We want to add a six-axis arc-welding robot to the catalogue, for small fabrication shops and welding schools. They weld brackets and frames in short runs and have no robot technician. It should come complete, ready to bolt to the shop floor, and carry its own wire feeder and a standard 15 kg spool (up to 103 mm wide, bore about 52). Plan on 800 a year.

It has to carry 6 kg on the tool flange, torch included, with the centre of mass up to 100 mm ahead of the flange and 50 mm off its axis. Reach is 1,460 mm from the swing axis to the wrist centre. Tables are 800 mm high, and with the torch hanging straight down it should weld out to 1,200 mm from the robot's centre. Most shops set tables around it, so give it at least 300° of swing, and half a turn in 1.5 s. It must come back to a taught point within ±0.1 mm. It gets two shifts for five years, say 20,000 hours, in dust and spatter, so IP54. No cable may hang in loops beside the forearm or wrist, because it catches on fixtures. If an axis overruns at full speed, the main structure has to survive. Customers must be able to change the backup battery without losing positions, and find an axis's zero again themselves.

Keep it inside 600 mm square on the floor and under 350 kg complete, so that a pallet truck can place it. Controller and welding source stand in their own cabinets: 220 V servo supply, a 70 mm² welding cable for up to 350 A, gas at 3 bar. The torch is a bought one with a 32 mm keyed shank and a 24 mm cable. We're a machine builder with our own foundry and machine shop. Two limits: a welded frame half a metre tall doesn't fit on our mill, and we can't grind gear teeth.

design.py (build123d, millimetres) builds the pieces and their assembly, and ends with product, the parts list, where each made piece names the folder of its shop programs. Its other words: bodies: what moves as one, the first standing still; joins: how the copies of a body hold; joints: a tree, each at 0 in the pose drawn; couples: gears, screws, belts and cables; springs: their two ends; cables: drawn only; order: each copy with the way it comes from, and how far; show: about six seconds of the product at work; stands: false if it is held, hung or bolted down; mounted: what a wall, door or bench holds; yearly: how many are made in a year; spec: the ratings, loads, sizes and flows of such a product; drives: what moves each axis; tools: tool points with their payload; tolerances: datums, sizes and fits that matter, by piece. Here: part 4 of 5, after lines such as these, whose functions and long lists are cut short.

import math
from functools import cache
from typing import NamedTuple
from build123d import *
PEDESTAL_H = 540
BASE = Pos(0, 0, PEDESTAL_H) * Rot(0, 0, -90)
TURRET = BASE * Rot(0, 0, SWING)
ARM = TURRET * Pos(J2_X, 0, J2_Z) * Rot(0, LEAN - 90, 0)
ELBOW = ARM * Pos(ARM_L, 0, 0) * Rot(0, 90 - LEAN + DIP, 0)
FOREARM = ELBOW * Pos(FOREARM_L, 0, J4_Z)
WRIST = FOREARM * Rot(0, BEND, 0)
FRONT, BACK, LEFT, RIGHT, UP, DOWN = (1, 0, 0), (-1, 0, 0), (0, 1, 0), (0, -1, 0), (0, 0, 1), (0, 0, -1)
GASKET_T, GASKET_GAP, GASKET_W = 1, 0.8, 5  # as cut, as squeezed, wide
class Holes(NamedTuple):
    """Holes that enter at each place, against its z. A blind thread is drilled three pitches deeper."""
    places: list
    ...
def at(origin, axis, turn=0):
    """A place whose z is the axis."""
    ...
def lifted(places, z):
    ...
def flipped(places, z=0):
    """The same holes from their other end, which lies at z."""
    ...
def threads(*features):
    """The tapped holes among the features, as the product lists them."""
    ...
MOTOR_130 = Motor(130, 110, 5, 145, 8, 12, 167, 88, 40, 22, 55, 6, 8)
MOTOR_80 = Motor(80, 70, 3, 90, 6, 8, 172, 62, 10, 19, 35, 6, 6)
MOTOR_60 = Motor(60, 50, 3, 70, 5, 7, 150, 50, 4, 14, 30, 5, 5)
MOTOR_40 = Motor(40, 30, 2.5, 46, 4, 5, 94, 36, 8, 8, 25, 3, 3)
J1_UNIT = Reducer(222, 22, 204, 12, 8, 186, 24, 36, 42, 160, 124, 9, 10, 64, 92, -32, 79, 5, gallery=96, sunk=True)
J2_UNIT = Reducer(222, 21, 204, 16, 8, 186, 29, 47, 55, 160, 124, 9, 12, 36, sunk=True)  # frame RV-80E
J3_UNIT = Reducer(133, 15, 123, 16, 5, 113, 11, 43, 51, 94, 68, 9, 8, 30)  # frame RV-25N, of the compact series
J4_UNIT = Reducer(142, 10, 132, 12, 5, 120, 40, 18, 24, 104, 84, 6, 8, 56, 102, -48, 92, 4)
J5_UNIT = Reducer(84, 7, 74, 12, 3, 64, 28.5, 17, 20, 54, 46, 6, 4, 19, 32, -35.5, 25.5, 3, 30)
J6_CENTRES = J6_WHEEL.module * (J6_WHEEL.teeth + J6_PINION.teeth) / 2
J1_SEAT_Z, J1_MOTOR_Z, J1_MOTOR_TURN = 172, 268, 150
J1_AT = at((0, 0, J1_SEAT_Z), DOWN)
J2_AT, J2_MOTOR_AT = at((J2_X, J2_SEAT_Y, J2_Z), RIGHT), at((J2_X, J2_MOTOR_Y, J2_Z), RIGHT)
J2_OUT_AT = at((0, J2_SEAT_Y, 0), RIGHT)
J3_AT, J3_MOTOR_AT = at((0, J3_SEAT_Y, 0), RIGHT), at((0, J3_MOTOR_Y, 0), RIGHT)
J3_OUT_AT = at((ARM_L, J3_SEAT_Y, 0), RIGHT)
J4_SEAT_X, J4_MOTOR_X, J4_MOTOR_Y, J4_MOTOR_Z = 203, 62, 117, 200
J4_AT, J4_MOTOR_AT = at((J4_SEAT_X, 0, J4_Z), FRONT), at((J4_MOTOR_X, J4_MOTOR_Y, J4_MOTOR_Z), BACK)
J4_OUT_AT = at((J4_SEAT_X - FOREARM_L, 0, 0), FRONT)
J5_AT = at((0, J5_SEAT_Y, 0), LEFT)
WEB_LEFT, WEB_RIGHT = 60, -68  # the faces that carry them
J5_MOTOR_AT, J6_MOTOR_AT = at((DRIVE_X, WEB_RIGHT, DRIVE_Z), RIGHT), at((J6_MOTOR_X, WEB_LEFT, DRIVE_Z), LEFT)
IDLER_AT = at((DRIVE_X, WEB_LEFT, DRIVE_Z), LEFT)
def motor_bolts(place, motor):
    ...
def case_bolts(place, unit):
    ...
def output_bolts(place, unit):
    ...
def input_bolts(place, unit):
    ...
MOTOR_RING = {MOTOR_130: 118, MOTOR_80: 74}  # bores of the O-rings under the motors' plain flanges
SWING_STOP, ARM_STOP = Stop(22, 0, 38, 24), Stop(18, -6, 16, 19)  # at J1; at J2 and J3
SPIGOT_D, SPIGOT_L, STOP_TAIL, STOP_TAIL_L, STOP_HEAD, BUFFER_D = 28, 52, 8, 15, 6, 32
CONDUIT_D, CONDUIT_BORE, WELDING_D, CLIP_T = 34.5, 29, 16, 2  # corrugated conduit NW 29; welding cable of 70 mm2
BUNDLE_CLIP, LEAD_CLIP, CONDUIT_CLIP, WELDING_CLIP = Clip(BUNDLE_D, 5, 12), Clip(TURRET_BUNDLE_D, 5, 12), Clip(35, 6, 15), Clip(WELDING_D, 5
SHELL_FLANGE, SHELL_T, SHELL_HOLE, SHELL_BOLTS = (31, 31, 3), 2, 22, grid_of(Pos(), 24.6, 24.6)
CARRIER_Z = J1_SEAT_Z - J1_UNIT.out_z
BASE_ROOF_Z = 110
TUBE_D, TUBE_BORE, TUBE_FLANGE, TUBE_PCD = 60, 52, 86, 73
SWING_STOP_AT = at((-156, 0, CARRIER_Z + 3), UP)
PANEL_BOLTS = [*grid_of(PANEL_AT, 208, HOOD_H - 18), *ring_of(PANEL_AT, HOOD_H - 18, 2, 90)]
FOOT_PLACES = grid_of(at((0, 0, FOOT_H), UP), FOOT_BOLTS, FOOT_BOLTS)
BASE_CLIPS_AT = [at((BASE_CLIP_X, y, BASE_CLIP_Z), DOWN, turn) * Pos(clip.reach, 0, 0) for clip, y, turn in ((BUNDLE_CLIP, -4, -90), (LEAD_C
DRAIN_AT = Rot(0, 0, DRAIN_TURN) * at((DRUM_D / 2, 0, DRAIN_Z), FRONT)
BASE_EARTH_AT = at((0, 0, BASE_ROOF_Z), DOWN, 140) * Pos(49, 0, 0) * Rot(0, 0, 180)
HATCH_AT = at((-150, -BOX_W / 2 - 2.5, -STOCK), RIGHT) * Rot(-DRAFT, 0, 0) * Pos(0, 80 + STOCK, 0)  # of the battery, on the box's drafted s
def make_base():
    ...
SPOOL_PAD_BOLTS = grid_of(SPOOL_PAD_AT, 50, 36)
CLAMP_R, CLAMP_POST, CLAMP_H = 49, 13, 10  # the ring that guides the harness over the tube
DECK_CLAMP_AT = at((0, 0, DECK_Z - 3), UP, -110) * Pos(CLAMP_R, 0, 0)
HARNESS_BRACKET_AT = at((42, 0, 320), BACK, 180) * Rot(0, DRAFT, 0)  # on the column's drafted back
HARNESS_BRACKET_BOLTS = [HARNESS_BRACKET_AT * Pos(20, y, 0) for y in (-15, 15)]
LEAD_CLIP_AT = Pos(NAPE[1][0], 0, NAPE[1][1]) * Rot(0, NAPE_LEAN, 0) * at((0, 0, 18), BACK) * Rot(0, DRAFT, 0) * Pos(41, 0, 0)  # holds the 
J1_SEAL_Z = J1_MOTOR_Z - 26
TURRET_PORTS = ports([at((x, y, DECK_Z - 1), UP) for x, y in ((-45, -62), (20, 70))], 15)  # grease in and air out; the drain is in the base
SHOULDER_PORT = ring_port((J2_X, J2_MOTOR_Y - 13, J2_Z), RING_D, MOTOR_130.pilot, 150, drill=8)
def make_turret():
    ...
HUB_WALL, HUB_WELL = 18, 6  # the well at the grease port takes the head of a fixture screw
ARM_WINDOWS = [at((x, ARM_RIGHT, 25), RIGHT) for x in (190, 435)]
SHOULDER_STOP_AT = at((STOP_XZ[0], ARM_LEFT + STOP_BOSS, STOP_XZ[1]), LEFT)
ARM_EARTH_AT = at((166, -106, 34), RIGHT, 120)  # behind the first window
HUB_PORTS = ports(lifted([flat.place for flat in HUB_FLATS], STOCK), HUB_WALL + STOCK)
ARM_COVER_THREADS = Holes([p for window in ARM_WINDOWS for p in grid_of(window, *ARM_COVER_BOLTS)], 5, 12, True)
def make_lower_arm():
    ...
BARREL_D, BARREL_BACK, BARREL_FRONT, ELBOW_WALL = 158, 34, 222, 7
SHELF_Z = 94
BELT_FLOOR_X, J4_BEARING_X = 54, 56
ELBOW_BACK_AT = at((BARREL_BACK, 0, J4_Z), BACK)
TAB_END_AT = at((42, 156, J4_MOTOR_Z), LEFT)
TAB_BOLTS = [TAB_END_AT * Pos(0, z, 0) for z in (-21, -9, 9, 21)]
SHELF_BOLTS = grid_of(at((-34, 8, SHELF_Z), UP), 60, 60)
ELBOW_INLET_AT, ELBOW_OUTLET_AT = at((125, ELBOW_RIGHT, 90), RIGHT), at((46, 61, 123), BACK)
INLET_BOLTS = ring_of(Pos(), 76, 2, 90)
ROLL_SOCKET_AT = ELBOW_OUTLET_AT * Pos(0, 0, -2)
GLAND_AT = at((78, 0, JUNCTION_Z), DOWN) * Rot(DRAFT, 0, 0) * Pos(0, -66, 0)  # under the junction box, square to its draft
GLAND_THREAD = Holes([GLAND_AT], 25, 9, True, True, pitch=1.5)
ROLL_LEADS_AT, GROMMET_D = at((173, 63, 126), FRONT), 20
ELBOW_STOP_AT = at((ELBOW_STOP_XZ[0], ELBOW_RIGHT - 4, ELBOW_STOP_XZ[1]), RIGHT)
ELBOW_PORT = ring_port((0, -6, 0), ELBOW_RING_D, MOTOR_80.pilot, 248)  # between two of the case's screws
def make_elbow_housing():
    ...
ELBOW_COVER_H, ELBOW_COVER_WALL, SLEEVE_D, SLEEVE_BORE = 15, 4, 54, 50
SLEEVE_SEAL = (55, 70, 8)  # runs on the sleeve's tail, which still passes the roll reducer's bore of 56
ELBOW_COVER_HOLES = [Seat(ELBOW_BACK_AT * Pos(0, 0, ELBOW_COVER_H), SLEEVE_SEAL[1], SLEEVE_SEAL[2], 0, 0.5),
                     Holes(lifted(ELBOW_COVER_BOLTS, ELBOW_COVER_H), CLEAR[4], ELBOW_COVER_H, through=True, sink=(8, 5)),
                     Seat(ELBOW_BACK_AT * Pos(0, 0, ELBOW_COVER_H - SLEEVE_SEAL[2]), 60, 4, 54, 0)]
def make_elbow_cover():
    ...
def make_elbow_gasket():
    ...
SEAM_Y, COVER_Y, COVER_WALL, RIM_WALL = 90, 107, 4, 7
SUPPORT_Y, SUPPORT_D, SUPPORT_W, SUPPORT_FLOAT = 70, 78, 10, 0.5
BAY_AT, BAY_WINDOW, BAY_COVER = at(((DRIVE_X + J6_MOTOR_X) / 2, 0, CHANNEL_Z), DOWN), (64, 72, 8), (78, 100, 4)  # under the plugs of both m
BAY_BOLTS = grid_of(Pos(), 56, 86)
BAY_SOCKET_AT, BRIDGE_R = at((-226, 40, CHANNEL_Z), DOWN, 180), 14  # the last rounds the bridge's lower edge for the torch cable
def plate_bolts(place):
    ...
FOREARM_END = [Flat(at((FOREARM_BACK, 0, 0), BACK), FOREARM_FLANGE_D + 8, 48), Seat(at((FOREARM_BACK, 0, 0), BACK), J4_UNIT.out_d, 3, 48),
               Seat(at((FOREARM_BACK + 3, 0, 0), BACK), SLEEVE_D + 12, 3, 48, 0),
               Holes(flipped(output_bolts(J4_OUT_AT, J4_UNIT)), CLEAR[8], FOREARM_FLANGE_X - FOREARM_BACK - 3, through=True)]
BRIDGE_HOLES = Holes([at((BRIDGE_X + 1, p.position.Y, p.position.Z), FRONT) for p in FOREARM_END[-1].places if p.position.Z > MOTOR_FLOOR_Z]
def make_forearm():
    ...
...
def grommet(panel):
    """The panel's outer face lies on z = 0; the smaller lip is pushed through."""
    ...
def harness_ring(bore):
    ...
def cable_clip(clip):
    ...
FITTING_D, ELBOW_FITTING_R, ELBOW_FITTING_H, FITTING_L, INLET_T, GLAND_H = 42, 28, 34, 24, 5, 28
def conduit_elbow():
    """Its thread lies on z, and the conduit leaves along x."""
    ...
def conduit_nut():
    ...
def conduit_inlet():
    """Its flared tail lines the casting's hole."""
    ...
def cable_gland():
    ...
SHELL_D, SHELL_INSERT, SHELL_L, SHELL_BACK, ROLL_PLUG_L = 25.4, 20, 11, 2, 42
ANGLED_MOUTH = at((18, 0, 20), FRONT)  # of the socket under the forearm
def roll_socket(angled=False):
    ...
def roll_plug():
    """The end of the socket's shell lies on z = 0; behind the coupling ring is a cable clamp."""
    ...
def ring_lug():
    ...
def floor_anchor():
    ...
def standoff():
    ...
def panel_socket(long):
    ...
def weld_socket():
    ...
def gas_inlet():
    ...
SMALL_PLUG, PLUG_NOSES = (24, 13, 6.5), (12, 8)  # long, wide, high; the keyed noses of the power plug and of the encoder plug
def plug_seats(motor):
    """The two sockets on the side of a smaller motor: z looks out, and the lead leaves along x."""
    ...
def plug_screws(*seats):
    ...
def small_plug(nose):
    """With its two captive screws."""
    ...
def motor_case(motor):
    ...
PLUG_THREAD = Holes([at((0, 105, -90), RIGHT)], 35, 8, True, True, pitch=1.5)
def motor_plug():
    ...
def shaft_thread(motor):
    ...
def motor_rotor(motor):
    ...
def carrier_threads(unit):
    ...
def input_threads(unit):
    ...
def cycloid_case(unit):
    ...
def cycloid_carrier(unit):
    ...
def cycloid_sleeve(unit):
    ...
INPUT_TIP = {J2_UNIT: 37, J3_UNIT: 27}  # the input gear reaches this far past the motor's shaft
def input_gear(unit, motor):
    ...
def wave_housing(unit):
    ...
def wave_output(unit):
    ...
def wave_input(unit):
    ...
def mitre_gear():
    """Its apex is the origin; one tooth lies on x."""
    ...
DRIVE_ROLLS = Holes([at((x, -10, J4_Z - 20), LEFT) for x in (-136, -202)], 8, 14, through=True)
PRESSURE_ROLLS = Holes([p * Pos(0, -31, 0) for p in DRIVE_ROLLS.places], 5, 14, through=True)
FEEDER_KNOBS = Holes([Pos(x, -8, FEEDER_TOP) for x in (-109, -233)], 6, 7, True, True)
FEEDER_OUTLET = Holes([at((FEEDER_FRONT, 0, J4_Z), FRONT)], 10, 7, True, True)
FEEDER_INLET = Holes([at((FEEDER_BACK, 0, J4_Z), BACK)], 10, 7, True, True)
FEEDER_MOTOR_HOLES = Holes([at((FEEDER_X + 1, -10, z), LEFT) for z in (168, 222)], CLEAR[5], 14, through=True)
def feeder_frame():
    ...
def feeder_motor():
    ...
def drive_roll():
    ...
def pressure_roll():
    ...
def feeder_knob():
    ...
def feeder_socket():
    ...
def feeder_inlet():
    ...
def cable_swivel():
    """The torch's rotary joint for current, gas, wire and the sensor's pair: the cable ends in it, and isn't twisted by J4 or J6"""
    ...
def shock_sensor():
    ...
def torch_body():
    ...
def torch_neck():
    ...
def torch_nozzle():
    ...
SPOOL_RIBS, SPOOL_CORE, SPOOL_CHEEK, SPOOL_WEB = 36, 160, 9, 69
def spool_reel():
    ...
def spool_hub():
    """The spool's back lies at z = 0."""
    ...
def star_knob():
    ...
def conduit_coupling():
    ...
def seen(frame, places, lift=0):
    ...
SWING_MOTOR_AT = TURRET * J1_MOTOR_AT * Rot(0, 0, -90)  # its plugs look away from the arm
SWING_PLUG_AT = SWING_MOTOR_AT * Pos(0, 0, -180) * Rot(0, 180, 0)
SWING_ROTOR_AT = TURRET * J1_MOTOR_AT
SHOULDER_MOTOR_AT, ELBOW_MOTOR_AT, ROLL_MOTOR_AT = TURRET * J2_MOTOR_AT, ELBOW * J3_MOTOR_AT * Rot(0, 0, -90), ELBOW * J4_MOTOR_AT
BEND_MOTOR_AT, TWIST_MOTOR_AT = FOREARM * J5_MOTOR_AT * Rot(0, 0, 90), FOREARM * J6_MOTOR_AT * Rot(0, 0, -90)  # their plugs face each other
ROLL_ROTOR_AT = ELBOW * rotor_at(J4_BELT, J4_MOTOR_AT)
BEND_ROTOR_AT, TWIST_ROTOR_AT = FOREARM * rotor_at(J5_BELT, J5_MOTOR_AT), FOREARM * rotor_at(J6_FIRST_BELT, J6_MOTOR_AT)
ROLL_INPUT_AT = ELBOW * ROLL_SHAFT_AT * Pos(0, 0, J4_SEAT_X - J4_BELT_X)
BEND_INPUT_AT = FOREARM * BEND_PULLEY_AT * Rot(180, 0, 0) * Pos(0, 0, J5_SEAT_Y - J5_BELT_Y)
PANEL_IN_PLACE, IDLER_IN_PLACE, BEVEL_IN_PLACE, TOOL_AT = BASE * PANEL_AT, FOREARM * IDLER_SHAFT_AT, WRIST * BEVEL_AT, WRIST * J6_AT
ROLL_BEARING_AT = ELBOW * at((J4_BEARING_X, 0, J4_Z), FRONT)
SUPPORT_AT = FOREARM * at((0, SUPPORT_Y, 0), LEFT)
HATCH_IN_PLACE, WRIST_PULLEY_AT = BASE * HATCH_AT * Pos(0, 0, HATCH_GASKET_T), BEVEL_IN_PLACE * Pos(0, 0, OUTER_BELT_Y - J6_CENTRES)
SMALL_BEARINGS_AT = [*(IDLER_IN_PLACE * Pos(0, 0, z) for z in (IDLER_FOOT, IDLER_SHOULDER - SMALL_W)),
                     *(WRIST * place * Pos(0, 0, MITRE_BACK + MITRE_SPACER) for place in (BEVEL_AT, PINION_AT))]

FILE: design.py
PINION_BEARING_AT, TAIL_BEARING_AT = WRIST * PINION_AT * Pos(0, 0, PINION_BEARINGS_X[1]), BEVEL_IN_PLACE * Pos(0, 0, TAIL_BEARING_Z)
SMALL_MOTORS = [(ELBOW_MOTOR_AT, MOTOR_80), (ROLL_MOTOR_AT, MOTOR_60), (BEND_MOTOR_AT, MOTOR_40), (TWIST_MOTOR_AT, MOTOR_40)]
SHAFT_ENDS = [SWING_ROTOR_AT * Pos(0, 0, MOTOR_130.shaft_l + 1), ROLL_ROTOR_AT * Pos(0, 0, MOTOR_60.shaft_l + 1)]
PINION_WASHER, ROLL_WASHER = (MOTOR_130.end_screw, 30, 6), (MOTOR_60.end_screw, 19, 3.5)  # screw, outside, thickness
SPINDLE_ENDS = [IDLER_IN_PLACE * Pos(0, 0, SPINDLE_END + 0.5 - WEB_LEFT), BEVEL_IN_PLACE * Pos(0, 0, SPINDLE_END + 0.5 - J6_CENTRES)]
SMALL_ENDS = [*(place * Pos(0, 0, MOTOR_40.shaft_l + 1) for place in (BEND_ROTOR_AT, TWIST_ROTOR_AT)), *SPINDLE_ENDS]

SLIDE_SEATS = [seen(FOREARM, plate_bolts(place), SLIDE_T) for place in (J5_MOTOR_AT, J6_MOTOR_AT)]
IDLER_SEATS = seen(FOREARM * IDLER_AT, IDLER_HOLES.places)
GREASE_PORTS = [*seen(TURRET, TURRET_PORTS.places), *seen(ARM, HUB_PORTS.places), *seen(TURRET, SHOULDER_PORT[0].places), *seen(ELBOW, ELBOW_PORT[0].places),
                *seen(WRIST, WRIST_PORTS.places), BASE * DRAIN_AT]
BUNDLE_CLIP_AT, LEAD_CLIPS_AT, GUIDE_AT = BASE * BASE_CLIPS_AT[0], [BASE * BASE_CLIPS_AT[1], TURRET * LEAD_CLIP_AT], TURRET * DECK_CLAMP_AT
CONDUIT_CLIP_AT = TURRET * HARNESS_BRACKET_AT * BRACKET_CLIPS[0]
ARM_COVER_SEATS, CLIPPED_SEATS = seen(ARM, ARM_COVER_THREADS.places, THIN_T), (1, 5)  # two of the covers' screws hold a clip too
WELDING_CLIPS_AT = [TURRET * HARNESS_BRACKET_AT * BRACKET_CLIPS[1], *(ARM_COVER_SEATS[k] * Rot(0, 0, -90) for k in CLIPPED_SEATS), ELBOW * Pos(0, 0, SHELF_Z) * FEEDER_CLIP.places[0],
                    BASE * BASE_CLIPS_AT[2]]
ARM_COVERS_AT = [ARM * place * Rot(0, 0, turn) for place, turn in zip(ARM_WINDOWS, (0, 180))]
ENTRIES_AT = [place * Pos(ENTRY_X, 0, THIN_T) * Rot(0, 0, turn) for place, turn in zip(ARM_COVERS_AT, (200, 225))]
INLET_IN_PLACE, BAY_IN_PLACE = ELBOW * ELBOW_INLET_AT, FOREARM * BAY_AT
EARTHS_AT = [PANEL_IN_PLACE * EARTH_AT, BASE * BASE_EARTH_AT, ARM * ARM_EARTH_AT]
STOPS_AT = [ARM * SHOULDER_STOP_AT, ELBOW * ELBOW_STOP_AT]
ROLL_SOCKETS_AT = [ELBOW * ROLL_SOCKET_AT, FOREARM * BAY_SOCKET_AT]
ROLL_PLUGS_AT = lifted([ROLL_SOCKETS_AT[0] * Pos(0, 0, SHELL_T), ROLL_SOCKETS_AT[1] * ANGLED_MOUTH], SHELL_L)
FOOT_PINS_AT = [at((x, y, PEDESTAL_H - TOP_DOWELS.depth), UP, math.degrees(math.atan2(y, x))) for x, y in spots(TOP_DOWELS.places)]  # x runs through both
INSULATOR_SEATS = [seen(TOOL_AT, holes.places, -holes.sink[1]) for holes in (INSULATOR_FRONT[0], INSULATOR_BACK[0])]
CAPS_AT = [FOREARM * cover_holes(side)[0].place for side in (1, -1)]
MITRE_PINS_AT = [WRIST * place * PIN_HOLE.places[0] * Pos(0, 0, (PIN_L - SPINDLE_D) / 2) for place in (BEVEL_AT, PINION_AT)]


class Screws(NamedTuple):
    """Socket cap screws ISO 4762, each with the face under its head at one of the places. All are set with thread locker."""
    body: str
    d: int
    length: int
    places: list


def motor_screws(body, place, motor, length):
    return Screws(body, motor.bolt, length, flipped(motor_bolts(place, motor), -motor.flange))


def case_screws(body, place, unit, length):
    return Screws(body, unit.bolt, length, lifted(case_bolts(place, unit), unit.flange - unit.sunk * (unit.bolt + 0.5)))


def output_screws(body, place, unit, length, grip):
    return Screws(body, unit.out_bolt, length, lifted(output_bolts(place, unit), grip))


def screws_in(body, frame, holes, d, length):
    return Screws(body, d, length, seen(frame, holes.places, -holes.sink[1] if holes.sink else 0))


def end_screw(body, place, motor, length, over):
    return Screws(body, motor.end_screw, length, [place * Pos(0, 0, motor.shaft_l + over)])


SCREWS = {
    "Top plate screw": Screws("base", TOP_THREADS.d, 30, seen(CAP_PLATE_AT, flipped(TOP_THREADS.places, -TOP_T))),
    "Foot screw": Screws("base", 16, 45, seen(BASE, FOOT_PLACES, 3)),
    "Swing carrier screw": output_screws("base", BASE * J1_AT, J1_UNIT, 35, CARRIER_Z - BASE_ROOF_Z),
    "Tube screw": screws_in("base", BASE * Pos(0, 0, BASE_ROOF_Z), TUBE_HOLES, 5, 12),
    "Base clamp screw": Screws("base", 5, 12, seen(BASE, BASE_CLIPS_AT, CLIP_T)),
    "Lead clip screw": Screws("turret", 5, 12, lifted(LEAD_CLIPS_AT[1:], CLIP_T)),
    "Deck clamp screw": Screws("turret", 5, 30, lifted([GUIDE_AT], CLAMP_POST + CLAMP_H)),
    "Earth screw": Screws("base", 4, 8, lifted(EARTHS_AT[:2], 1.6)),
    "Arm earth screw": Screws("arm", 4, 8, lifted(EARTHS_AT[2:], 1.6)),
    "Panel screw": Screws("base", 5, 14, seen(BASE, PANEL_BOLTS, PANEL_T)),
    "Socket screw": Screws("base", 4, 10, seen(PANEL_IN_PLACE, SOCKET_SCREWS, 4)),
    "Board screw": Screws("base", 3, 6, seen(HATCH_IN_PLACE, STANDOFFS, STANDOFF_H + BOARD_T)),
    "Hatch screw": screws_in("base", HATCH_IN_PLACE, HATCH_HOLES[1], 4, 14),
    "Harness bracket screw": Screws("turret", 6, 16, seen(TURRET, HARNESS_BRACKET_BOLTS, HARNESS_BRACKET_T)),
    "Conduit clamp screw": Screws("turret", 6, 10, lifted([CONDUIT_CLIP_AT], CLIP_T)),
    "Turret clip screw": Screws("turret", 5, 8, lifted(WELDING_CLIPS_AT[:1], CLIP_T)),
    "Elbow clip screw": Screws("elbow", 5, 12, lifted(WELDING_CLIPS_AT[3:4], CLIP_T)),
    "Inlet screw": Screws("elbow", 5, 12, seen(INLET_IN_PLACE, INLET_BOLTS, INLET_T)),
    "Bay cover screw": Screws("forearm", 4, 8, seen(BAY_IN_PLACE, BAY_BOLTS, THIN_T)),
    "Roll socket screw": Screws("elbow", 3, 8, seen(ROLL_SOCKETS_AT[0], SHELL_BOLTS, SHELL_T)),
    "Bay socket screw": Screws("forearm", 3, 8, seen(ROLL_SOCKETS_AT[1], SHELL_BOLTS, SHELL_T)),
    "Swing case screw": case_screws("turret", TURRET * J1_AT, J1_UNIT, 25),
    "Centre gear screw": screws_in("swing input", TURRET * CENTRE_GEAR_AT, CENTRE_GEAR_HOLES, 5, 16),
    "Swing motor screw": motor_screws("turret", SWING_MOTOR_AT, MOTOR_130, 25),
    "Shoulder case screw": case_screws("turret", TURRET * J2_AT, J2_UNIT, 25),
    "Shoulder motor screw": motor_screws("turret", SHOULDER_MOTOR_AT, MOTOR_130, 25),
    "Shoulder gear screw": end_screw("shoulder rotor", SHOULDER_MOTOR_AT, MOTOR_130, 55, INPUT_TIP[J2_UNIT]),
    "Shoulder carrier screw": output_screws("arm", ARM * J2_OUT_AT, J2_UNIT, 35, HUB_WALL + 2.5),
    "Arm cover screw": Screws("arm", 5, 12, [seat * Pos(0, 0, CLIP_T * (k in CLIPPED_SEATS)) for k, seat in enumerate(ARM_COVER_SEATS)]),
    "Elbow carrier screw": output_screws("arm", ARM * J3_OUT_AT, J3_UNIT, 30, HUB_WALL + 1.6),
    "Elbow case screw": case_screws("elbow", ELBOW * J3_AT, J3_UNIT, 25),
    "Elbow motor screw": motor_screws("elbow", ELBOW_MOTOR_AT, MOTOR_80, 16),
    "Elbow gear screw": end_screw("elbow rotor", ELBOW_MOTOR_AT, MOTOR_80, 40, INPUT_TIP[J3_UNIT]),
    "Roll case screw": case_screws("elbow", ELBOW * J4_AT, J4_UNIT, 20),
    "Roll shaft screw": Screws("roll input", 4, 14, lifted(input_bolts(ROLL_INPUT_AT, J4_UNIT), ROLL_SHAFT_HOLES.depth)),
    "Roll motor screw": motor_screws("elbow", ROLL_MOTOR_AT, MOTOR_60, 20),
    "Elbow cover screw": screws_in("elbow", ELBOW, ELBOW_COVER_HOLES[1], 4, 16),
    "Belt case screw": Screws("elbow", 3, 6, seen(ELBOW, TAB_BOLTS, THIN_T)),
    "Forearm screw": output_screws("forearm", FOREARM * J4_OUT_AT, J4_UNIT, 30, FOREARM_END[-1].depth + 1.6),
    "Bend case screw": Screws("forearm", 3, 14, flipped(case_bolts(FOREARM * J5_AT, J5_UNIT))),
    "Bend output screw": output_screws("wrist", WRIST * J5_AT, J5_UNIT, 16, GAP_RIGHT - J5_OUT_Y),
    "Bend pulley screw": screws_in("bend input", FOREARM * BEND_PULLEY_AT, BEND_PULLEY_HOLES, 3, 12),
    "Bend motor screw": motor_screws("forearm", BEND_MOTOR_AT, MOTOR_40, 10),
    "Twist motor screw": motor_screws("forearm", TWIST_MOTOR_AT, MOTOR_40, 10),
    "Bend slide screw": Screws("forearm", 4, 12, lifted(SLIDE_SEATS[0], 0.8)),
    "Twist slide screw": Screws("forearm", 4, 12, lifted(SLIDE_SEATS[1], 0.8)),
    "Idler seat screw": Screws("forearm", 4, 12, lifted(IDLER_SEATS, 0.8)),
    "Bend rotor screw": Screws("bend rotor", 3, 10, lifted(SMALL_ENDS[:1], PULLEY_WASHER_T)),
    "Twist rotor screw": Screws("twist rotor", 3, 10, lifted(SMALL_ENDS[1:2], PULLEY_WASHER_T)),
    "Idler screw": Screws("idler", 3, 10, lifted(SMALL_ENDS[2:3], PULLEY_WASHER_T)),
    "Bevel shaft screw": Screws("bevel shaft", 3, 10, lifted(SMALL_ENDS[3:], PULLEY_WASHER_T)),
    "Left cover screw": screws_in("forearm", FOREARM, cover_holes(1)[1], 4, 14),
    "Right cover screw": screws_in("forearm", FOREARM, cover_holes(-1)[1], 4, 14),
    "Trunnion screw": screws_in("wrist", WRIST * TRUNNION_AT, TRUNNION_HOLES, 4, 25),
    "End cover screw": Screws("wrist", 4, 30, seen(WRIST, END_BOLTS, CLAMP_GAP + END_T)),
    "Twist gear screw": screws_in("flange", TOOL_AT, TWIST_GEAR_HOLES, 4, 20),
    "Insulator screw": Screws("flange", 4, 14, lifted(INSULATOR_SEATS[0], 0.8)),
    "Torch mount screw": Screws("flange", 4, 14, lifted(INSULATOR_SEATS[1], 0.8)),
    "Feeder plate screw": Screws("elbow", 8, 30, seen(ELBOW, SHELF_BOLTS, FEEDER_PLATE_T + 1.6)),
    "Feeder screw": Screws("elbow", 6, 25, seen(ELBOW, FEEDER_FEET, FEEDER_PLATE_T + 1.6)),
    "Feeder motor screw": screws_in("elbow", ELBOW, FEEDER_MOTOR_HOLES, 5, 20),
    "Bracket screw": Screws("turret", 8, 20, seen(TURRET, SPOOL_PAD_BOLTS, BRACKET_T)),
    "Axle screw": Screws("turret", 6, 18, seen(TURRET * BRACKET_AT, flipped(AXLE_BOLTS))),  # the tips stay 2 under the collar's face, on which the hub turns
}


def screws(name):
    return [place * cap_screw(SCREWS[name].d, SCREWS[name].length) for place in SCREWS[name].places]


if __name__ == "__main__":
    gusset, arm_cover, slide, cap, mitre = make_gusset(), make_arm_cover(), make_motor_slide(), make_wrist_cap(), mitre_gear()
    anchor, post, plug, power_plug, lug = floor_anchor(), standoff(), taper_plug(10, 8), motor_plug(), ring_lug()
    collar, pin, gasket, fitting, nut = make_stop_collar(), spring_pin(), make_cover_gasket(), conduit_elbow(), conduit_nut()
    lead_plugs, bridge_plug = [small_plug(nose) for nose in PLUG_NOSES], taper_plug(BRIDGE_HOLES.d, 10)
    assembly = Compound(children=[
        Location() * make_floor_plate(),  # Floor plate-1
        Pos(0, 0, FLOOR_T) * make_column(),  # Column-1
        *[Rot(0, 0, turn) * Pos(GUSSET_R, GUSSET_T / 2, FLOOR_T) * Rot(90, 0, 0) * gusset for turn in range(45, 360, 90)],  # Gusset
        CAP_PLATE_AT * make_cap_plate(),  # Cap plate-1
        Pos(0, 0, PEDESTAL_H - TOP_T) * make_top_plate(),  # Top plate-1
        FOOT_PINS_AT[0] * dowel(12, 32),  # Foot dowel-1
        FOOT_PINS_AT[1] * diamond_pin(12, 30, TOP_DOWELS.depth),  # Diamond pin-1
        *[place * anchor for place in ANCHOR_HOLES.places],  # Floor anchor
        BASE * make_base(),  # Base-1
        *[BASE * place * annulus(17, 30, 3) for place in FOOT_PLACES],  # Foot washer
        BASE * Pos(0, 0, BASE_ROOF_Z) * make_cable_tube(),  # Cable tube-1
        BASE * Pos(0, 0, BASE_ROOF_Z) * make_tube_liner(),  # Tube liner-1
        BASE * Pos(0, 0, BASE_ROOF_Z + sum(TUBE_GROOVE[1:]) / 2) * o_ring(TUBE_GROOVE[0]),  # Tube O-ring-1
        BASE * J1_AT * carrier_ring(J1_UNIT),  # Swing carrier O-ring-1
        BUNDLE_CLIP_AT * cable_clip(BUNDLE_CLIP),  # Harness clamp-1
        *[place * cable_clip(LEAD_CLIP) for place in LEAD_CLIPS_AT],  # Lead clip
        GUIDE_AT * harness_ring(50),  # Harness guide-1
        *[place * collar for place in STOPS_AT],  # Stop collar
        *[place * annulus(ARM_STOP.neck, BUFFER_D, ARM_STOP.buffer) for place in STOPS_AT],  # Stop buffer
        BASE * SWING_STOP_AT * make_swing_stop_post(),  # Swing stop post-1
        BASE * SWING_STOP_AT * annulus(SWING_STOP.neck, BUFFER_D, SWING_STOP.buffer),  # Swing stop buffer-1
        PANEL_IN_PLACE * make_connector_panel(),  # Connector panel-1
        PANEL_IN_PLACE * SOCKETS_AT[0] * panel_socket(SOCKETS_L[0]),  # Harness socket-1
        PANEL_IN_PLACE * SOCKETS_AT[1] * panel_socket(SOCKETS_L[1]),  # Encoder socket-1
        PANEL_IN_PLACE * WELD_SOCKET_AT * weld_socket(),  # Welding socket-1
        PANEL_IN_PLACE * GAS_INLET_AT * gas_inlet(),  # Gas inlet-1
        *[place * annulus(4.3, 8, 0.8) for place in EARTHS_AT],  # Earth lock washer
        *[place * lug for place in lifted(EARTHS_AT, 0.8)],  # Earth lug
        BASE * HATCH_AT * make_hatch_gasket(),  # Hatch gasket-1
        HATCH_IN_PLACE * make_battery_hatch(),  # Battery hatch-1
        *[HATCH_IN_PLACE * place * post for place in STANDOFFS],  # Standoff
        HATCH_IN_PLACE * BOARD_AT * make_battery_board(),  # Battery board-1
        TURRET * make_turret(),  # Turret-1
        TURRET * HARNESS_BRACKET_AT * make_harness_bracket(),  # Harness bracket-1
        CONDUIT_CLIP_AT * cable_clip(CONDUIT_CLIP),  # Conduit clamp-1
        *[place * cable_clip(WELDING_CLIP) for place in WELDING_CLIPS_AT],  # Welding cable clip
        TURRET * J1_AT * cycloid_case(J1_UNIT),  # Swing reducer case-1
        BASE * J1_AT * cycloid_carrier(J1_UNIT),  # Swing reducer carrier-1
        TURRET * J1_AT * Rot(0, 0, -J1_MOTOR_TURN) * cycloid_sleeve(J1_UNIT),  # Swing reducer input-1
        TURRET * J1_AT * Pos(0, 0, -7) * o_ring(J1_UNIT.body - 3),  # Swing O-ring-1
        TURRET * Pos(0, 0, J1_SEAL_Z + 9) * Rot(180, 0, 0) * shaft_seal(TUBE_D, 80, 8),  # Tube seal-1
        TURRET * CENTRE_GEAR_AT * make_centre_gear(),  # Centre gear-1
        *[place * motor_case(MOTOR_130) for place in (SWING_MOTOR_AT, SHOULDER_MOTOR_AT)],  # Large motor
        *[place * motor_rotor(MOTOR_130) for place in (SWING_ROTOR_AT, SHOULDER_MOTOR_AT)],  # Large rotor
        *[place * power_plug for place in (SWING_PLUG_AT, SHOULDER_MOTOR_AT)],  # Motor plug
        *[place * motor_ring(MOTOR_130) for place in (SWING_MOTOR_AT, SHOULDER_MOTOR_AT)],  # Large motor O-ring
        SWING_ROTOR_AT * make_swing_pinion(),  # Swing pinion-1
        SHAFT_ENDS[0] * end_washer(*PINION_WASHER),  # Pinion washer-1
        SHAFT_ENDS[0] * Pos(0, 0, PINION_WASHER[2]) * countersunk_screw(8, 25),  # Swing pinion screw-1
        *[place * Pos(0, 0, -0.5) * plug for place in GREASE_PORTS],  # Grease plug
        TURRET * J2_AT * cycloid_case(J2_UNIT),  # Shoulder reducer case-1
        ARM * J2_OUT_AT * cycloid_carrier(J2_UNIT),  # Shoulder reducer carrier-1
        SHOULDER_MOTOR_AT * input_gear(J2_UNIT, MOTOR_130),  # Shoulder input gear-1
        TURRET * J2_AT * Pos(0, 0, -7) * o_ring(J2_UNIT.body - 3),  # Shoulder O-ring-1
        ARM * make_lower_arm(),  # Lower arm-1
        ARM * J2_OUT_AT * carrier_ring(J2_UNIT),  # Shoulder carrier O-ring-1
        ARM * J3_OUT_AT * carrier_ring(J3_UNIT),  # Elbow carrier O-ring-1
        *[place * annulus(13, 24, 2.5) for place in lifted(SCREWS["Shoulder carrier screw"].places, -2.5)],  # Shoulder washer
        *[place * annulus(8.4, 16, 1.6) for place in lifted(SCREWS["Elbow carrier screw"].places, -1.6)],  # Elbow washer
        *[place * arm_cover for place in ARM_COVERS_AT],  # Arm cover
        *[place * fitting for place in ENTRIES_AT],  # Conduit elbow
        *[place * Pos(ENTRY_X, 0, -5) * nut for place in ARM_COVERS_AT],  # Conduit nut
        ELBOW * make_elbow_housing(),  # Elbow housing-1
        INLET_IN_PLACE * conduit_inlet(),  # Conduit inlet-1
        ELBOW * GLAND_AT * cable_gland(),  # Cable gland-1
        ELBOW * ROLL_LEADS_AT * grommet(ELBOW_WALL),  # Wall grommet-1

        *[place * plug_seats(motor)[0] * lead_plugs[0] for place, motor in SMALL_MOTORS],  # Power plug
        *[place * plug_seats(motor)[1] * lead_plugs[1] for place, motor in SMALL_MOTORS],  # Encoder plug
        ELBOW * J3_AT * cycloid_case(J3_UNIT),  # Elbow reducer case-1
        ARM * J3_OUT_AT * cycloid_carrier(J3_UNIT),  # Elbow reducer carrier-1
        ELBOW_MOTOR_AT * input_gear(J3_UNIT, MOTOR_80),  # Elbow input gear-1
        ELBOW * J3_AT * Pos(0, 0, -7) * o_ring(J3_UNIT.body - 3),  # Elbow O-ring-1
        ELBOW_MOTOR_AT * motor_case(MOTOR_80),  # Elbow motor-1
        ELBOW_MOTOR_AT * motor_rotor(MOTOR_80),  # Elbow rotor-1
        ELBOW_MOTOR_AT * motor_ring(MOTOR_80),  # Elbow motor O-ring-1
        ELBOW * J4_AT * wave_housing(J4_UNIT),  # Roll reducer case-1
        FOREARM * J4_OUT_AT * wave_output(J4_UNIT),  # Roll reducer output-1
        ROLL_INPUT_AT * wave_input(J4_UNIT),  # Roll reducer input-1
        ELBOW * ROLL_SHAFT_AT * make_roll_shaft(),  # Roll shaft-1
        ROLL_BEARING_AT * bearing_ring(80, 100, 10, False),  # Roll bearing outer ring-1
        ROLL_BEARING_AT * bearing_ring(80, 100, 10, True),  # Roll bearing inner ring-1
        ROLL_MOTOR_AT * motor_case(MOTOR_60),  # Roll motor-1
        ROLL_ROTOR_AT * motor_rotor(MOTOR_60),  # Roll rotor-1
        ROLL_MOTOR_AT * Pos(0, 0, J4_MOTOR_X - BELT_FLOOR_X) * make_nut_plate(),  # Nut plate-1
        ROLL_ROTOR_AT * motor_pulley(J4_BELT, MOTOR_60, J4_MOTOR_AT),  # Roll motor pulley-1
        SHAFT_ENDS[1] * end_washer(*ROLL_WASHER),  # Roll pulley washer-1
        SHAFT_ENDS[1] * Pos(0, 0, ROLL_WASHER[2]) * countersunk_screw(5, 16),  # Roll pulley screw-1
        ELBOW * J4_BELT.place * timing_belt(J4_BELT),  # Roll belt-1
        ELBOW * Plane.YZ.offset(BARREL_BACK - (GASKET_GAP + GASKET_T) / 2).location * make_elbow_gasket(),  # Elbow gasket-1
        ELBOW * make_elbow_cover(),  # Elbow cover-1
        ELBOW * ELBOW_BACK_AT * Pos(0, 0, ELBOW_COVER_H - SLEEVE_SEAL[2]) * shaft_seal(*SLEEVE_SEAL),  # Sleeve seal-1
        ELBOW * TAB_END_AT * make_belt_case_plate(),  # Belt case plate-1
        FOREARM * make_forearm(),  # Forearm-1
        *[place * annulus(8.4, 16, 1.6) for place in lifted(SCREWS["Forearm screw"].places, -1.6)],  # Forearm washer
        *[place * bridge_plug for place in seen(FOREARM, BRIDGE_HOLES.places, -1)],  # Bridge plug
        BAY_IN_PLACE * make_bay_cover(),  # Bay cover-1
        ROLL_SOCKETS_AT[0] * roll_socket(),  # Roll socket-1
        ROLL_SOCKETS_AT[1] * roll_socket(angled=True),  # Bay socket-1
        *[place * roll_plug() for place in ROLL_PLUGS_AT],  # Roll plug
        FOREARM * J4_OUT_AT * Pos(0, 0, J4_UNIT.out_z) * make_cable_sleeve(),  # Cable sleeve-1
        *[place * motor_case(MOTOR_40) for place in (BEND_MOTOR_AT, TWIST_MOTOR_AT)],  # Wrist motor
        *[place * motor_rotor(MOTOR_40) for place in (BEND_ROTOR_AT, TWIST_ROTOR_AT)],  # Wrist rotor
        *[FOREARM * place * slide for place in (J5_MOTOR_AT, J6_MOTOR_AT)],  # Motor slide
        *[place * annulus(4.3, 9, 0.8) for place in (*SLIDE_SEATS[0], *SLIDE_SEATS[1], *IDLER_SEATS)],  # Slide washer
        *[place * annulus(3.2, PULLEY_WASHER_D, PULLEY_WASHER_T) for place in SMALL_ENDS],  # Pulley washer
        BEND_ROTOR_AT * motor_pulley(J5_BELT, MOTOR_40, J5_MOTOR_AT),  # Bend motor pulley-1
        FOREARM * J5_BELT.place * timing_belt(J5_BELT),  # Bend belt-1
        FOREARM * BEND_PULLEY_AT * make_bend_pulley(),  # Bend pulley-1
        FOREARM * J5_AT * wave_housing(J5_UNIT),  # Bend reducer case-1
        WRIST * J5_AT * wave_output(J5_UNIT),  # Bend reducer output-1
        BEND_INPUT_AT * wave_input(J5_UNIT),  # Bend reducer input-1
        SUPPORT_AT * bearing_ring(TRUNNION_D, SUPPORT_D, SUPPORT_W, False),  # Bend bearing outer ring-1
        SUPPORT_AT * bearing_ring(TRUNNION_D, SUPPORT_D, SUPPORT_W, True),  # Bend bearing inner ring-1
        TWIST_ROTOR_AT * motor_pulley(J6_FIRST_BELT, MOTOR_40, J6_MOTOR_AT),  # Twist motor pulley-1
        FOREARM * J6_FIRST_BELT.place * timing_belt(J6_FIRST_BELT),  # First twist belt-1
        FOREARM * IDLER_AT * make_idler_seat(),  # Idler seat-1
        FOREARM * IDLER_AT * Pos(0, 0, CIRCLIP_Z) * circlip(),  # Idler circlip-1
        IDLER_IN_PLACE * make_idler_shaft(),  # Idler shaft-1
        SMALL_BEARINGS_AT[0] * Pos(0, 0, SMALL_W) * annulus(8.1, 11, IDLER_SPACER),  # Idler spacer-1
        IDLER_IN_PLACE * Pos(0, 0, INNER_BELT_Y - WEB_LEFT) * large_idler_pulley(),  # Large idler pulley-1
        IDLER_IN_PLACE * Pos(0, 0, OUTER_BELT_Y - WEB_LEFT) * small_idler_pulley(),  # Small idler pulley-1
        FOREARM * J6_SECOND_BELT.place * timing_belt(J6_SECOND_BELT),  # Second twist belt-1
        *[place * small_ring(*SMALL_BEARING, False) for place in SMALL_BEARINGS_AT],  # Small bearing outer ring
        *[place * small_ring(*SMALL_BEARING, True) for place in SMALL_BEARINGS_AT],  # Small bearing inner ring
        *[FOREARM * Plane.XZ.offset(-side * (SEAM_Y + GASKET_GAP / 2) - GASKET_T / 2).location * gasket for side in (1, -1)],  # Cover gasket
        FOREARM * make_left_cover(),  # Left cover-1
        FOREARM * make_right_cover(),  # Right cover-1
        *[place * cap for place in CAPS_AT],  # Wrist cap
        *[place * countersunk_screw(3, 6) for cap_at in CAPS_AT for place in seen(cap_at, CAP_HOLES.places, -0.24)],  # Cap screw
        WRIST * make_wrist_housing(),  # Wrist housing-1
        WRIST * TRUNNION_AT * make_trunnion(),  # Trunnion-1
        BEVEL_IN_PLACE * make_bevel_shaft(),  # Bevel shaft-1
        TAIL_BEARING_AT * small_ring(*TAIL_BEARING, False),  # Tail bearing outer ring-1
        TAIL_BEARING_AT * small_ring(*TAIL_BEARING, True),  # Tail bearing inner ring-1
        WRIST_PULLEY_AT * wrist_pulley(),  # Wrist pulley-1
        WRIST_PULLEY_AT * at((SPINDLE_FLAT + 8, 0, 0), FRONT) * set_screw(4, 8),  # Pulley set screw-1
        *[WRIST * place * mitre for place in (BEVEL_AT, PINION_AT)],  # Mitre gear
        *[place * pin for place in MITRE_PINS_AT],  # Mitre pin
        WRIST * flipped(MITRE_PORT.places, -MITRE_PORT.depth + 1)[0] * set_screw(5, 6),  # Mitre plug-1
        *[place * set_screw(6, 6) for place in seen(WRIST, PLUGGED_ACCESS.places, -1)],  # Access plug
        *[WRIST * place * Pos(0, 0, MITRE_BACK) * annulus(8.1, 11, MITRE_SPACER) for place in (BEVEL_AT, PINION_AT)],  # Mitre spacer
        WRIST * CARTRIDGE_AT * make_pinion_cartridge(),  # Pinion cartridge-1
        WRIST * at((CARTRIDGE_LOCK_X, J6_CENTRES, -ECCENTRIC - CARTRIDGE_GROOVE[0] / 2 - 20), DOWN) * set_screw(6, 20),  # Cartridge set screw-1
        WRIST * PINION_AT * make_pinion_shaft(),  # Pinion shaft-1
        PINION_BEARING_AT * small_ring(*PINION_BEARING, False),  # Pinion bearing outer ring-1
        PINION_BEARING_AT * small_ring(*PINION_BEARING, True),  # Pinion bearing inner ring-1
        WRIST * PINION_AT * make_bearing_sleeve(),  # Bearing sleeve-1
        TOOL_AT * Pos(0, 0, REAR_SEAL_X) * shaft_seal(*REAR_SEAL),  # Rear seal-1
        TOOL_AT * make_twist_gear(),  # Twist gear-1
        TOOL_AT * Pos(0, 0, J6_BEARING_X) * bearing_ring(60, 90, J6_BEARING_W, False),  # Twist bearing outer ring-1
        TOOL_AT * Pos(0, 0, J6_BEARING_X) * bearing_ring(60, 90, J6_BEARING_W, True),  # Twist bearing inner ring-1
        TOOL_AT * make_tool_flange(),  # Tool flange-1
        TOOL_AT * make_cable_bush(),  # Cable bush-1
        WRIST * END_COVER_AT * make_wrist_end_cover(),  # Wrist end cover-1
        TOOL_AT * Pos(0, 0, END_FRONT - 2) * Rot(180, 0, 0) * shaft_seal(70, 85, 8),  # Flange seal-1
        TOOL_AT * make_insulating_flange(),  # Insulating flange-1
        *[TOOL_AT * place * dowel(4, 10) for place in flipped(TOOL_PIN.places + MOUNT_PIN.places, 5)],  # Torch dowel
        *[place * annulus(4.3, 9, 0.8) for seats in INSULATOR_SEATS for place in seats],  # Insulator washer
        TOOL_AT * make_torch_mount(),  # Torch mount-1
        *[TOOL_AT * place * Pos(0, 0, (TORCH_SHANK - MOUNT_D) / 2 + 19.975) * set_screw(6, 20) for place in MOUNT_CLAMPS.places],  # Torch set screw
        TOOL_AT * shock_sensor(),  # Shock sensor-1
        TOOL_AT * cable_swivel(),  # Cable swivel-1
        TOOL_AT * torch_body(),  # Torch body-1
        WRIST * torch_neck(),  # Torch neck-1
        WRIST * torch_nozzle(),  # Torch nozzle-1
        ELBOW * Pos(0, 0, SHELF_Z) * make_feeder_plate(),  # Feeder plate-1
        *[place * annulus(8.4, 16, 1.6) for place in seen(ELBOW, SHELF_BOLTS, FEEDER_PLATE_T)],  # Feeder plate washer
        *[place * annulus(6.4, 12, 1.6) for place in seen(ELBOW, FEEDER_FEET, FEEDER_PLATE_T)],  # Feeder washer
        ELBOW * feeder_frame(),  # Feeder frame-1
        ELBOW * feeder_motor(),  # Feeder motor-1
        *[ELBOW * place * drive_roll() for place in DRIVE_ROLLS.places],  # Drive roll
        *[ELBOW * place * pressure_roll() for place in PRESSURE_ROLLS.places],  # Pressure roll
        *[ELBOW * place * feeder_knob() for place in FEEDER_KNOBS.places],  # Feeder knob
        ELBOW * FEEDER_OUTLET.places[0] * feeder_socket(),  # Feeder socket-1
        ELBOW * FEEDER_INLET.places[0] * feeder_inlet(),  # Feeder inlet-1
        TURRET * BRACKET_AT * make_spool_bracket(),  # Spool bracket-1
        TURRET * BRACKET_AT * COUPLING_AT * conduit_coupling(),  # Conduit coupling-1
        TURRET * BRACKET_AT * Pos(0, 0, BRACKET_T) * make_guard_back(),  # Guard back-1
        TURRET * AXLE_AT * Rot(0, 0, GUARD_FROM) * make_guard_band(),  # Guard band-1
        TURRET * AXLE_AT * make_spool_axle(),  # Spool axle-1
        TURRET * SPOOL_AT * spool_reel(),  # Spool-1
        TURRET * SPOOL_AT * Pos(0, 0, SPOOL_CHEEK) * annulus(SPOOL_CORE, SPOOL_D - 16, SPOOL_W - 2 * SPOOL_CHEEK),  # Wire pack-1
        TURRET * SPOOL_AT * spool_hub(),  # Spool hub-1
        TURRET * AXLE_AT * Pos(0, 0, FELT_Z) * annulus(STEM_D + 1, BRAKE_D, FELT_T),  # Felt washer-1
        TURRET * AXLE_AT * Pos(0, 0, BRAKE_WASHER_Z) * make_brake_washer(),  # Brake washer-1
        TURRET * AXLE_AT * Pos(0, 0, SPRING_Z) * make_brake_spring(),  # Brake spring-1
        TURRET * AXLE_AT * Pos(0, 0, SPRING_Z + SPRING_FITTED) * annulus(13, 24, 2.5),  # Spring washer-1
        TURRET * AXLE_AT * Pos(0, 0, SPRING_Z + SPRING_FITTED + 2.5) * brake_nut(),  # Brake nut-1
        TURRET * SPOOL_AT * Pos(0, 0, SPOOL_W) * star_knob(),  # Spool knob-1
        *screws("Top plate screw"),  # Top plate screw
        *screws("Foot screw"),  # Foot screw
        *screws("Swing carrier screw"),  # Swing carrier screw
        *screws("Tube screw"),  # Tube screw
        *screws("Base clamp screw"),  # Base clamp screw
        *screws("Lead clip screw"),  # Lead clip screw
        *screws("Deck clamp screw"),  # Deck clamp screw
        *screws("Earth screw"),  # Earth screw
        *screws("Arm earth screw"),  # Arm earth screw
        *screws("Panel screw"),  # Panel screw
        *screws("Socket screw"),  # Socket screw
        *screws("Board screw"),  # Board screw
        *screws("Hatch screw"),  # Hatch screw
        *screws("Harness bracket screw"),  # Harness bracket screw
        *screws("Conduit clamp screw"),  # Conduit clamp screw
        *screws("Turret clip screw"),  # Turret clip screw
        *screws("Elbow clip screw"),  # Elbow clip screw
        *screws("Inlet screw"),  # Inlet screw
        *screws("Bay cover screw"),  # Bay cover screw
        *screws("Roll socket screw"),  # Roll socket screw
        *screws("Bay socket screw"),  # Bay socket screw
        *screws("Swing case screw"),  # Swing case screw
        *screws("Centre gear screw"),  # Centre gear screw
        *screws("Swing motor screw"),  # Swing motor screw
        *screws("Shoulder case screw"),  # Shoulder case screw
        *screws("Shoulder motor screw"),  # Shoulder motor screw
        *screws("Shoulder gear screw"),  # Shoulder gear screw
        *screws("Shoulder carrier screw"),  # Shoulder carrier screw
        *screws("Arm cover screw"),  # Arm cover screw
        *screws("Elbow carrier screw"),  # Elbow carrier screw
        *screws("Elbow case screw"),  # Elbow case screw
        *screws("Elbow motor screw"),  # Elbow motor screw
        *screws("Elbow gear screw"),  # Elbow gear screw
        *screws("Roll case screw"),  # Roll case screw
        *screws("Roll shaft screw"),  # Roll shaft screw
        *screws("Roll motor screw"),  # Roll motor screw
        *screws("Elbow cover screw"),  # Elbow cover screw
        *screws("Belt case screw"),  # Belt case screw
        *screws("Forearm screw"),  # Forearm screw
        *screws("Bend case screw"),  # Bend case screw
        *screws("Bend output screw"),  # Bend output screw
        *screws("Bend pulley screw"),  # Bend pulley screw
        *screws("Bend motor screw"),  # Bend motor screw
        *screws("Twist motor screw"),  # Twist motor screw
        *screws("Bend slide screw"),  # Bend slide screw
        *screws("Twist slide screw"),  # Twist slide screw
        *screws("Idler seat screw"),  # Idler seat screw
        *screws("Bend rotor screw"),  # Bend rotor screw
        *screws("Twist rotor screw"),  # Twist rotor screw
        *screws("Idler screw"),  # Idler screw
        *screws("Bevel shaft screw"),  # Bevel shaft screw
        *screws("Left cover screw"),  # Left cover screw
        *screws("Right cover screw"),  # Right cover screw
        *screws("Trunnion screw"),  # Trunnion screw
        *screws("End cover screw"),  # End cover screw
        *screws("Twist gear screw"),  # Twist gear screw
        *screws("Insulator screw"),  # Insulator screw
        *screws("Torch mount screw"),  # Torch mount screw
        *screws("Feeder plate screw"),  # Feeder plate screw
        *screws("Feeder screw"),  # Feeder screw
        *screws("Feeder motor screw"),  # Feeder motor screw
        *screws("Bracket screw"),  # Bracket screw
        *screws("Axle screw"),  # Axle screw
    ])


# ---------------------------------------------------------------- the product
RED, BLACK, DARK = "#d5252f paint", "black paint", "#26282b paint"
A356, GEAR_STEEL, S235, AL = "aluminium A356", "case-hardening steel 16MnCr5", "mild steel S235", "aluminium 6061-T6"
MADE = {
    "Floor plate": (S235, DARK), "Column": (S235, DARK), "Gusset": (S235, DARK), "Top plate": (S235, DARK),
    "Base": ("cast iron", BLACK), "Cable tube": ("steel C45", "blackened steel"), "Connector panel": (S235, BLACK), "Battery board": ("FR4", "green plastic"),
    "Turret": ("ductile iron", RED), "Centre gear": (GEAR_STEEL, "steel"), "Swing pinion": (GEAR_STEEL, "steel"),
    "Lower arm": (A356, RED), "Arm cover": ("aluminium 5052-H32", RED),
    "Elbow housing": (A356, RED), "Elbow cover": (A356, RED), "Belt case plate": ("aluminium 5052-H32", "aluminium"), "Roll shaft": ("aluminium 7075-T6", "aluminium"),
    "Nut plate": (S235, "zinc steel"), "Cable sleeve": ("acetal (POM)", "black plastic"),
    "Forearm": (A356, RED), "Left cover": (A356, RED), "Right cover": (A356, RED), "Wrist cap": (AL, BLACK), "Motor slide": (S235, "zinc steel"),
    "Bend pulley": ("aluminium 7075-T6", "aluminium"), "Idler seat": (AL, "aluminium"), "Idler shaft": ("alloy steel 42CrMo4", "steel"),
    "Wrist housing": (A356, RED), "Trunnion": ("aluminium 7075-T6", "aluminium"), "Bevel shaft": ("alloy steel 42CrMo4", "steel"), "Pinion shaft": (GEAR_STEEL, "steel"),
    "Twist gear": ("alloy steel 42CrMo4", "steel"), "Tool flange": ("alloy steel 42CrMo4", "steel"), "Wrist end cover": (AL, BLACK), "Torch mount": (AL, "aluminium"),
    "Feeder plate": ("phenolic laminate", "black plastic"), "Spool bracket": ("structural steel S355", BLACK), "Guard back": ("PC V0", "clear"), "Guard band": ("PC V0", "clear"),
    "Spool axle": (AL, "aluminium"), "Stop collar": ("structural steel S355", "blackened steel"), "Bearing sleeve": (AL, "aluminium"), "Cable bush": ("acetal (POM)", "black plastic"),
    "Battery hatch": (S235, BLACK), "Harness bracket": (S235, BLACK), "Bay cover": ("aluminium 5052-H32", RED), "Cover gasket": ("rubber NBR", "black rubber"),
    "Pinion cartridge": ("alloy steel 42CrMo4", "steel"), "Insulating flange": ("phenolic laminate", "#c9c9c4 plastic"), "Brake washer": (S235, "zinc steel"), "Brake spring": ("spring steel", "steel"),
    "Cap plate": (S235, DARK), "Swing stop post": ("structural steel S355", "blackened steel"), "Tube liner": ("acetal (POM)", "black plastic"),
    "Elbow gasket": ("rubber NBR", "black rubber"), "Hatch gasket": ("rubber NBR", "black rubber"),
}


def unit_part(name, material, grams, finish, *features, stud=None):
    """A piece of a unit that is sold as such; stud is its male thread: diameter, pitch, length."""
    male = [{"male": True, "d": stud[0], "pitch": stud[1], "from": [0, 0, 0], "to": [0, 0, -stud[2]]}] if stud else []
    return {"bought": name, "material": material, "grams": grams, "finish": finish, "threads": threads(*features) + male}


def studs(holes):
    return [{**thread, "male": True} for thread in threads(holes)]


def servo(case, rotor, motor, rating, grams):
    name = f"AC servo motor {motor.side} flange, 220 V, {rating}, with shaft seal, 24 V brake, absolute encoder and thermal protector"
    sockets = studs(PLUG_THREAD) if motor is MOTOR_130 else threads(plug_screws(*plug_seats(motor)))
    return {case: {**unit_part(name, "steel", 0.75 * grams, BLACK), "threads": sockets}, rotor: unit_part(name, "steel", 0.25 * grams, "steel", shaft_thread(motor))}


def lead_plug(kind):
    return {**unit_part(f"keyed servo {kind}, IP67, with two captive M2 screws", "PBT-GF30", 8, "black plastic"), "threads": studs(plug_screws(Pos())._replace(depth=3.5))}


def clip_piece(clip, grams):
    return unit_part(f"rubber-lined P-clip DIN 3016 for {clip.bore} mm, {clip.wide} wide, M{clip.screw}", "steel", grams, "black rubber")


def reducer(parts, name, unit, grams):
    features = [(), (carrier_threads(unit),), (input_threads(unit),) if unit.in_d else ()]
    return {part: unit_part(name, "steel", mass, "steel", *holes) for part, mass, holes in zip(parts, grams, features)}


def bearing(piece, name, grams):
    return {f"{piece} {ring} ring": unit_part(name, "bearing steel 100Cr6", grams / 2, "steel") for ring in ("outer", "inner")}


def belt_piece(belt):
    teeth = belt_runs(belt)[4]
    return unit_part(f"high-torque timing belt round-tooth {belt.pitch} mm, {BELT_W} wide, endless, {teeth * belt.pitch} long, {teeth} teeth", "rubber", round(0.007 * teeth * belt.pitch ** 2), "black rubber")


def pulley_piece(teeth, pitch, bore, grams, *features):
    return unit_part(f"timing pulley HTD {pitch}M, {teeth} teeth, {BELT_W} mm belt, {bore}", "aluminium 7075-T6", grams, "aluminium", *features)


FEEDER, TORCH, SPOOL = "four-roll wire feeder with 24 V 80 W gear motor and gas valve", "gas-cooled MIG robot torch 350 A at 40% duty, with shock sensor and endless swivel", "spool of welding wire 1.2 mm"
BOUGHT = {
    **{name: {"bought": f"ISO4762 M{row.d}x{row.length}", "finish": "blackened steel"} for name, row in SCREWS.items()},
    **servo("Large motor", "Large rotor", MOTOR_130, "2 kW, 6.4 N m at 3000 rpm, 5000 rpm at most", 8000),
    **servo("Elbow motor", "Elbow rotor", MOTOR_80, "750 W, 2.4 N m at 3000 rpm, 6000 rpm at most", 3200),
    **servo("Roll motor", "Roll rotor", MOTOR_60, "400 W, 1.27 N m at 3000 rpm, 6000 rpm at most", 1800),
    **servo("Wrist motor", "Wrist rotor", MOTOR_40, "100 W, 0.32 N m at 3000 rpm, 6000 rpm at most", 700),
    **reducer(("Swing reducer case", "Swing reducer carrier", "Swing reducer input"), "hollow cycloidal reducer, 222 outside, 32.54 to 1, 490 N m", J1_UNIT, (7000, 7200, 800)),
    **reducer(("Shoulder reducer case", "Shoulder reducer carrier", "Shoulder input gear"), "cycloidal reducer, frame RV-80E, 222 outside, 121 to 1, 784 N m, with input gear", J2_UNIT, (6200, 6900, 340)),
    **reducer(("Elbow reducer case", "Elbow reducer carrier", "Elbow input gear"), "compact cycloidal reducer, frame RV-25N, 133 outside, 126 to 1, 245 N m, with input gear", J3_UNIT, (1600, 2200, 150)),
    **reducer(("Roll reducer case", "Roll reducer output", "Roll reducer input"), "strain wave reducer, large-bore unit, 50 to 1, 54 N m, bore 56", J4_UNIT, (1300, 550, 350)),
    **reducer(("Bend reducer case", "Bend reducer output", "Bend reducer input"), "hollow-shaft strain wave reducer size 17 with output pilot, 80 to 1, 22 N m", J5_UNIT, (680, 200, 120)),
    **bearing("Roll bearing", "ball bearing 61816-2RZ/C3 with non-contact seals, 80 x 100 x 10", 150),  # it turns with the reducer's input, too fast for seals that rub
    **bearing("Bend bearing", "sealed ball bearing 61812-2RS, 60 x 78 x 10", 104),
    **bearing("Twist bearing", "crossed roller bearing 60 x 90 x 13, split outer ring, 24.3 kN", 300),
    **{f"{piece} bearing {ring} ring": {"bought": f"BEARING {size}"} for piece, size in (("Small", 608), ("Pinion", 6900), ("Tail", 698)) for ring in ("outer", "inner")},

    **{f"{joint} O-ring": {"bought": f"ORING {bore:g}x2"} for joint, bore in (
        ("Swing", J1_UNIT.body - 3), ("Shoulder", J2_UNIT.body - 3), ("Elbow", J3_UNIT.body - 3), ("Large motor", MOTOR_RING[MOTOR_130]), ("Elbow motor", MOTOR_RING[MOTOR_80]),
        ("Swing carrier", J1_UNIT.ring), ("Shoulder carrier", J2_UNIT.ring), ("Elbow carrier", J3_UNIT.ring), ("Tube", TUBE_GROOVE[0]))},
    "Tube seal": unit_part("rotary shaft seal 60 x 80 x 8, type A, nbr", "rubber NBR", 30, "black rubber"),
    "Flange seal": unit_part("rotary shaft seal 70 x 85 x 8, type A, nbr", "rubber NBR", 26, "black rubber"),
    "Rear seal": unit_part("rotary shaft seal 42 x 55 x 7, type A, nbr", "rubber NBR", 12, "black rubber"),
    "Sleeve seal": unit_part("rotary shaft seal 55 x 70 x 8, type A, nbr", "rubber NBR", 21, "black rubber"),
    "Grease plug": unit_part("taper screw plug DIN906 M10x1, steel, hexagon socket 5", "steel", 4, "zinc steel", stud=(10, 1, 8)),
    "Bridge plug": unit_part("taper screw plug DIN906 M16x1.5, steel, hexagon socket 8", "steel", 13, "zinc steel", stud=(16, 1.5, 10)),
    "Wall grommet": unit_part("rubber grommet for a 20 mm hole, 20 x 15, 7 mm panel, closed by a web with slit holes for leads of 6 and 5 mm", "rubber", 3, "black rubber"),
    "Roll belt": belt_piece(J4_BELT), "Bend belt": belt_piece(J5_BELT), "First twist belt": belt_piece(J6_FIRST_BELT), "Second twist belt": belt_piece(J6_SECOND_BELT),
    "Roll motor pulley": pulley_piece(J4_BELT.second, 5, "bore 14 with keyway", 60), "Bend motor pulley": pulley_piece(J5_BELT.second, 5, "bore 8 with keyway", 44),
    "Twist motor pulley": pulley_piece(J6_FIRST_BELT.second, 3, "bore 8 with keyway", 11), "Large idler pulley": pulley_piece(J6_FIRST_BELT.first, 3, "D-bore 8, three holes", 74),
    "Small idler pulley": pulley_piece(J6_SECOND_BELT.second, 5, "D-bore 8", 14), "Wrist pulley": pulley_piece(J6_SECOND_BELT.first, 5, "D-bore 8, M4 set screw", 104, PULLEY_LOCK),
    "Mitre gear": unit_part("mitre gear module 1.25, 20 teeth, bore 8, teeth hardened and ground, hub soft", GEAR_STEEL, 28, "steel"),
    "Mitre spacer": unit_part("ground spacer ring 8 x 11 x 3, in steps of 0.02", "steel", 1, "steel"), "Idler spacer": unit_part("ground spacer sleeve 8 x 11 x 16", "steel", 5, "steel"),
    "Idler circlip": {**unit_part("bore circlip DIN 472 22 x 1, groove 23 x 1.1", "spring steel", 1, "blackened spring steel"), "flexible": True},
    "Mitre pin": unit_part("slotted spring pin ISO 8752 3 x 16, heavy duty, 6.32 kN", "spring steel", 0.55, "oiled spring steel"),
    "Mitre plug": {"bought": "ISO4026 M5x6"}, "Torch set screw": {"bought": "ISO4026 M6x20"}, "Cap screw": {"bought": "ISO10642 M3x6", "finish": "blackened steel"},
    "Access plug": {"bought": "ISO4026 M6x6"}, "Cartridge set screw": {"bought": "ISO4026 M6x20"}, "Pulley set screw": {"bought": "ISO4026 M4x8"},
    "Swing pinion screw": {"bought": "ISO10642 M8x25", "finish": "blackened steel"}, "Roll pulley screw": {"bought": "ISO10642 M5x16", "finish": "blackened steel"},
    "Foot dowel": unit_part("hardened dowel pin 12 m6 x 32, steel, ISO 8734", "hardened steel, 60 HRC", 28, "ground steel"),
    "Diamond pin": unit_part("hardened diamond locating pin 12 m6 x 30, steel", "hardened steel, 60 HRC", 22, "ground steel"),
    "Torch dowel": unit_part("hardened dowel pin 4 m6 x 10, steel, ISO 8734", "hardened steel, 60 HRC", 1, "ground steel"),
    **{name: unit_part(f"urethane buffer ring {stop.neck} x {BUFFER_D} x {stop.buffer}, 90 Shore A", "TPU", grams, "black rubber")
       for name, stop, grams in (("Stop buffer", ARM_STOP, 10), ("Swing stop buffer", SWING_STOP, 19))},
    "Shoulder washer": {"bought": "ISO7089 M12"}, "Elbow washer": {"bought": "ISO7089 M8"}, "Forearm washer": {"bought": "ISO7089 M8"},  # 300 HV
    "Foot washer": {"bought": "ISO7089 M16"}, "Feeder plate washer": {"bought": "ISO7089 M8"}, "Feeder washer": {"bought": "ISO7089 M6"}, "Slide washer": {"bought": "ISO7089 M4"},
    "Insulator washer": {"bought": "ISO7089 M4"}, "Spring washer": {"bought": "ISO7089 M12"}, "Brake nut": {"bought": "ISO7040 M12"},
    "Pinion washer": unit_part("countersunk shaft end washer 9 x 30 x 6", "steel C45", 27, "blackened steel"),
    "Roll pulley washer": unit_part("countersunk shaft end washer 5.5 x 19 x 3.5", "steel C45", 6, "blackened steel"),
    "Pulley washer": unit_part(f"shaft end washer 3.2 x {PULLEY_WASHER_D} x {PULLEY_WASHER_T}", "steel C45", 2, "blackened steel"),
    "Harness clamp": clip_piece(BUNDLE_CLIP, 11), "Lead clip": clip_piece(LEAD_CLIP, 10), "Conduit clamp": clip_piece(CONDUIT_CLIP, 25), "Welding cable clip": clip_piece(WELDING_CLIP, 9),
    "Conduit elbow": unit_part("elbow fitting M40 x 1.5 for corrugated conduit NW 29, with strain relief", "PA6", 45, "black plastic", stud=(ENTRY_D, 1.5, 11)),
    "Conduit nut": unit_part("nylon locknut M40 x 1.5", "PA6", 4, "black plastic", Holes([Pos(0, 0, 5)], ENTRY_D, 5, True, True, pitch=1.5)),
    "Conduit inlet": unit_part("flange fitting for corrugated conduit NW 29, with strain relief", "PA6", 40, "black plastic"),
    "Cable gland": unit_part("cable gland M25 x 1.5, nylon, IP68, with a slit insert for four leads", "PA6", 18, "black plastic", stud=(GLAND_THREAD.d, 1.5, 8)),
    **{name: unit_part(f"{kind}, keyed bayonet, shell 16, 26 poles with shielded pairs, 250 V 7.5 A, IP67", AL, grams, BLACK)
       for name, kind, grams in (("Roll socket", "circular flange socket", 25), ("Bay socket", "angled circular flange socket", 40), ("Roll plug", "circular plug with cable clamp", 45))},
    "Harness guide": unit_part("nylon cable guide ring, rounded bore 50, on a spacer post", "PA6", 17, "black plastic"),
    "Earth lock washer": unit_part("serrated lock washer DIN6798 A 4.3", "steel", 0.2, "zinc steel"),
    "Earth lug": unit_part("crimp ring terminal M4, 2.5 mm2", "copper", 1, "copper"),
    "Floor anchor": unit_part("wedge anchor M16 with nut and washer", "steel", 220, "zinc steel"),
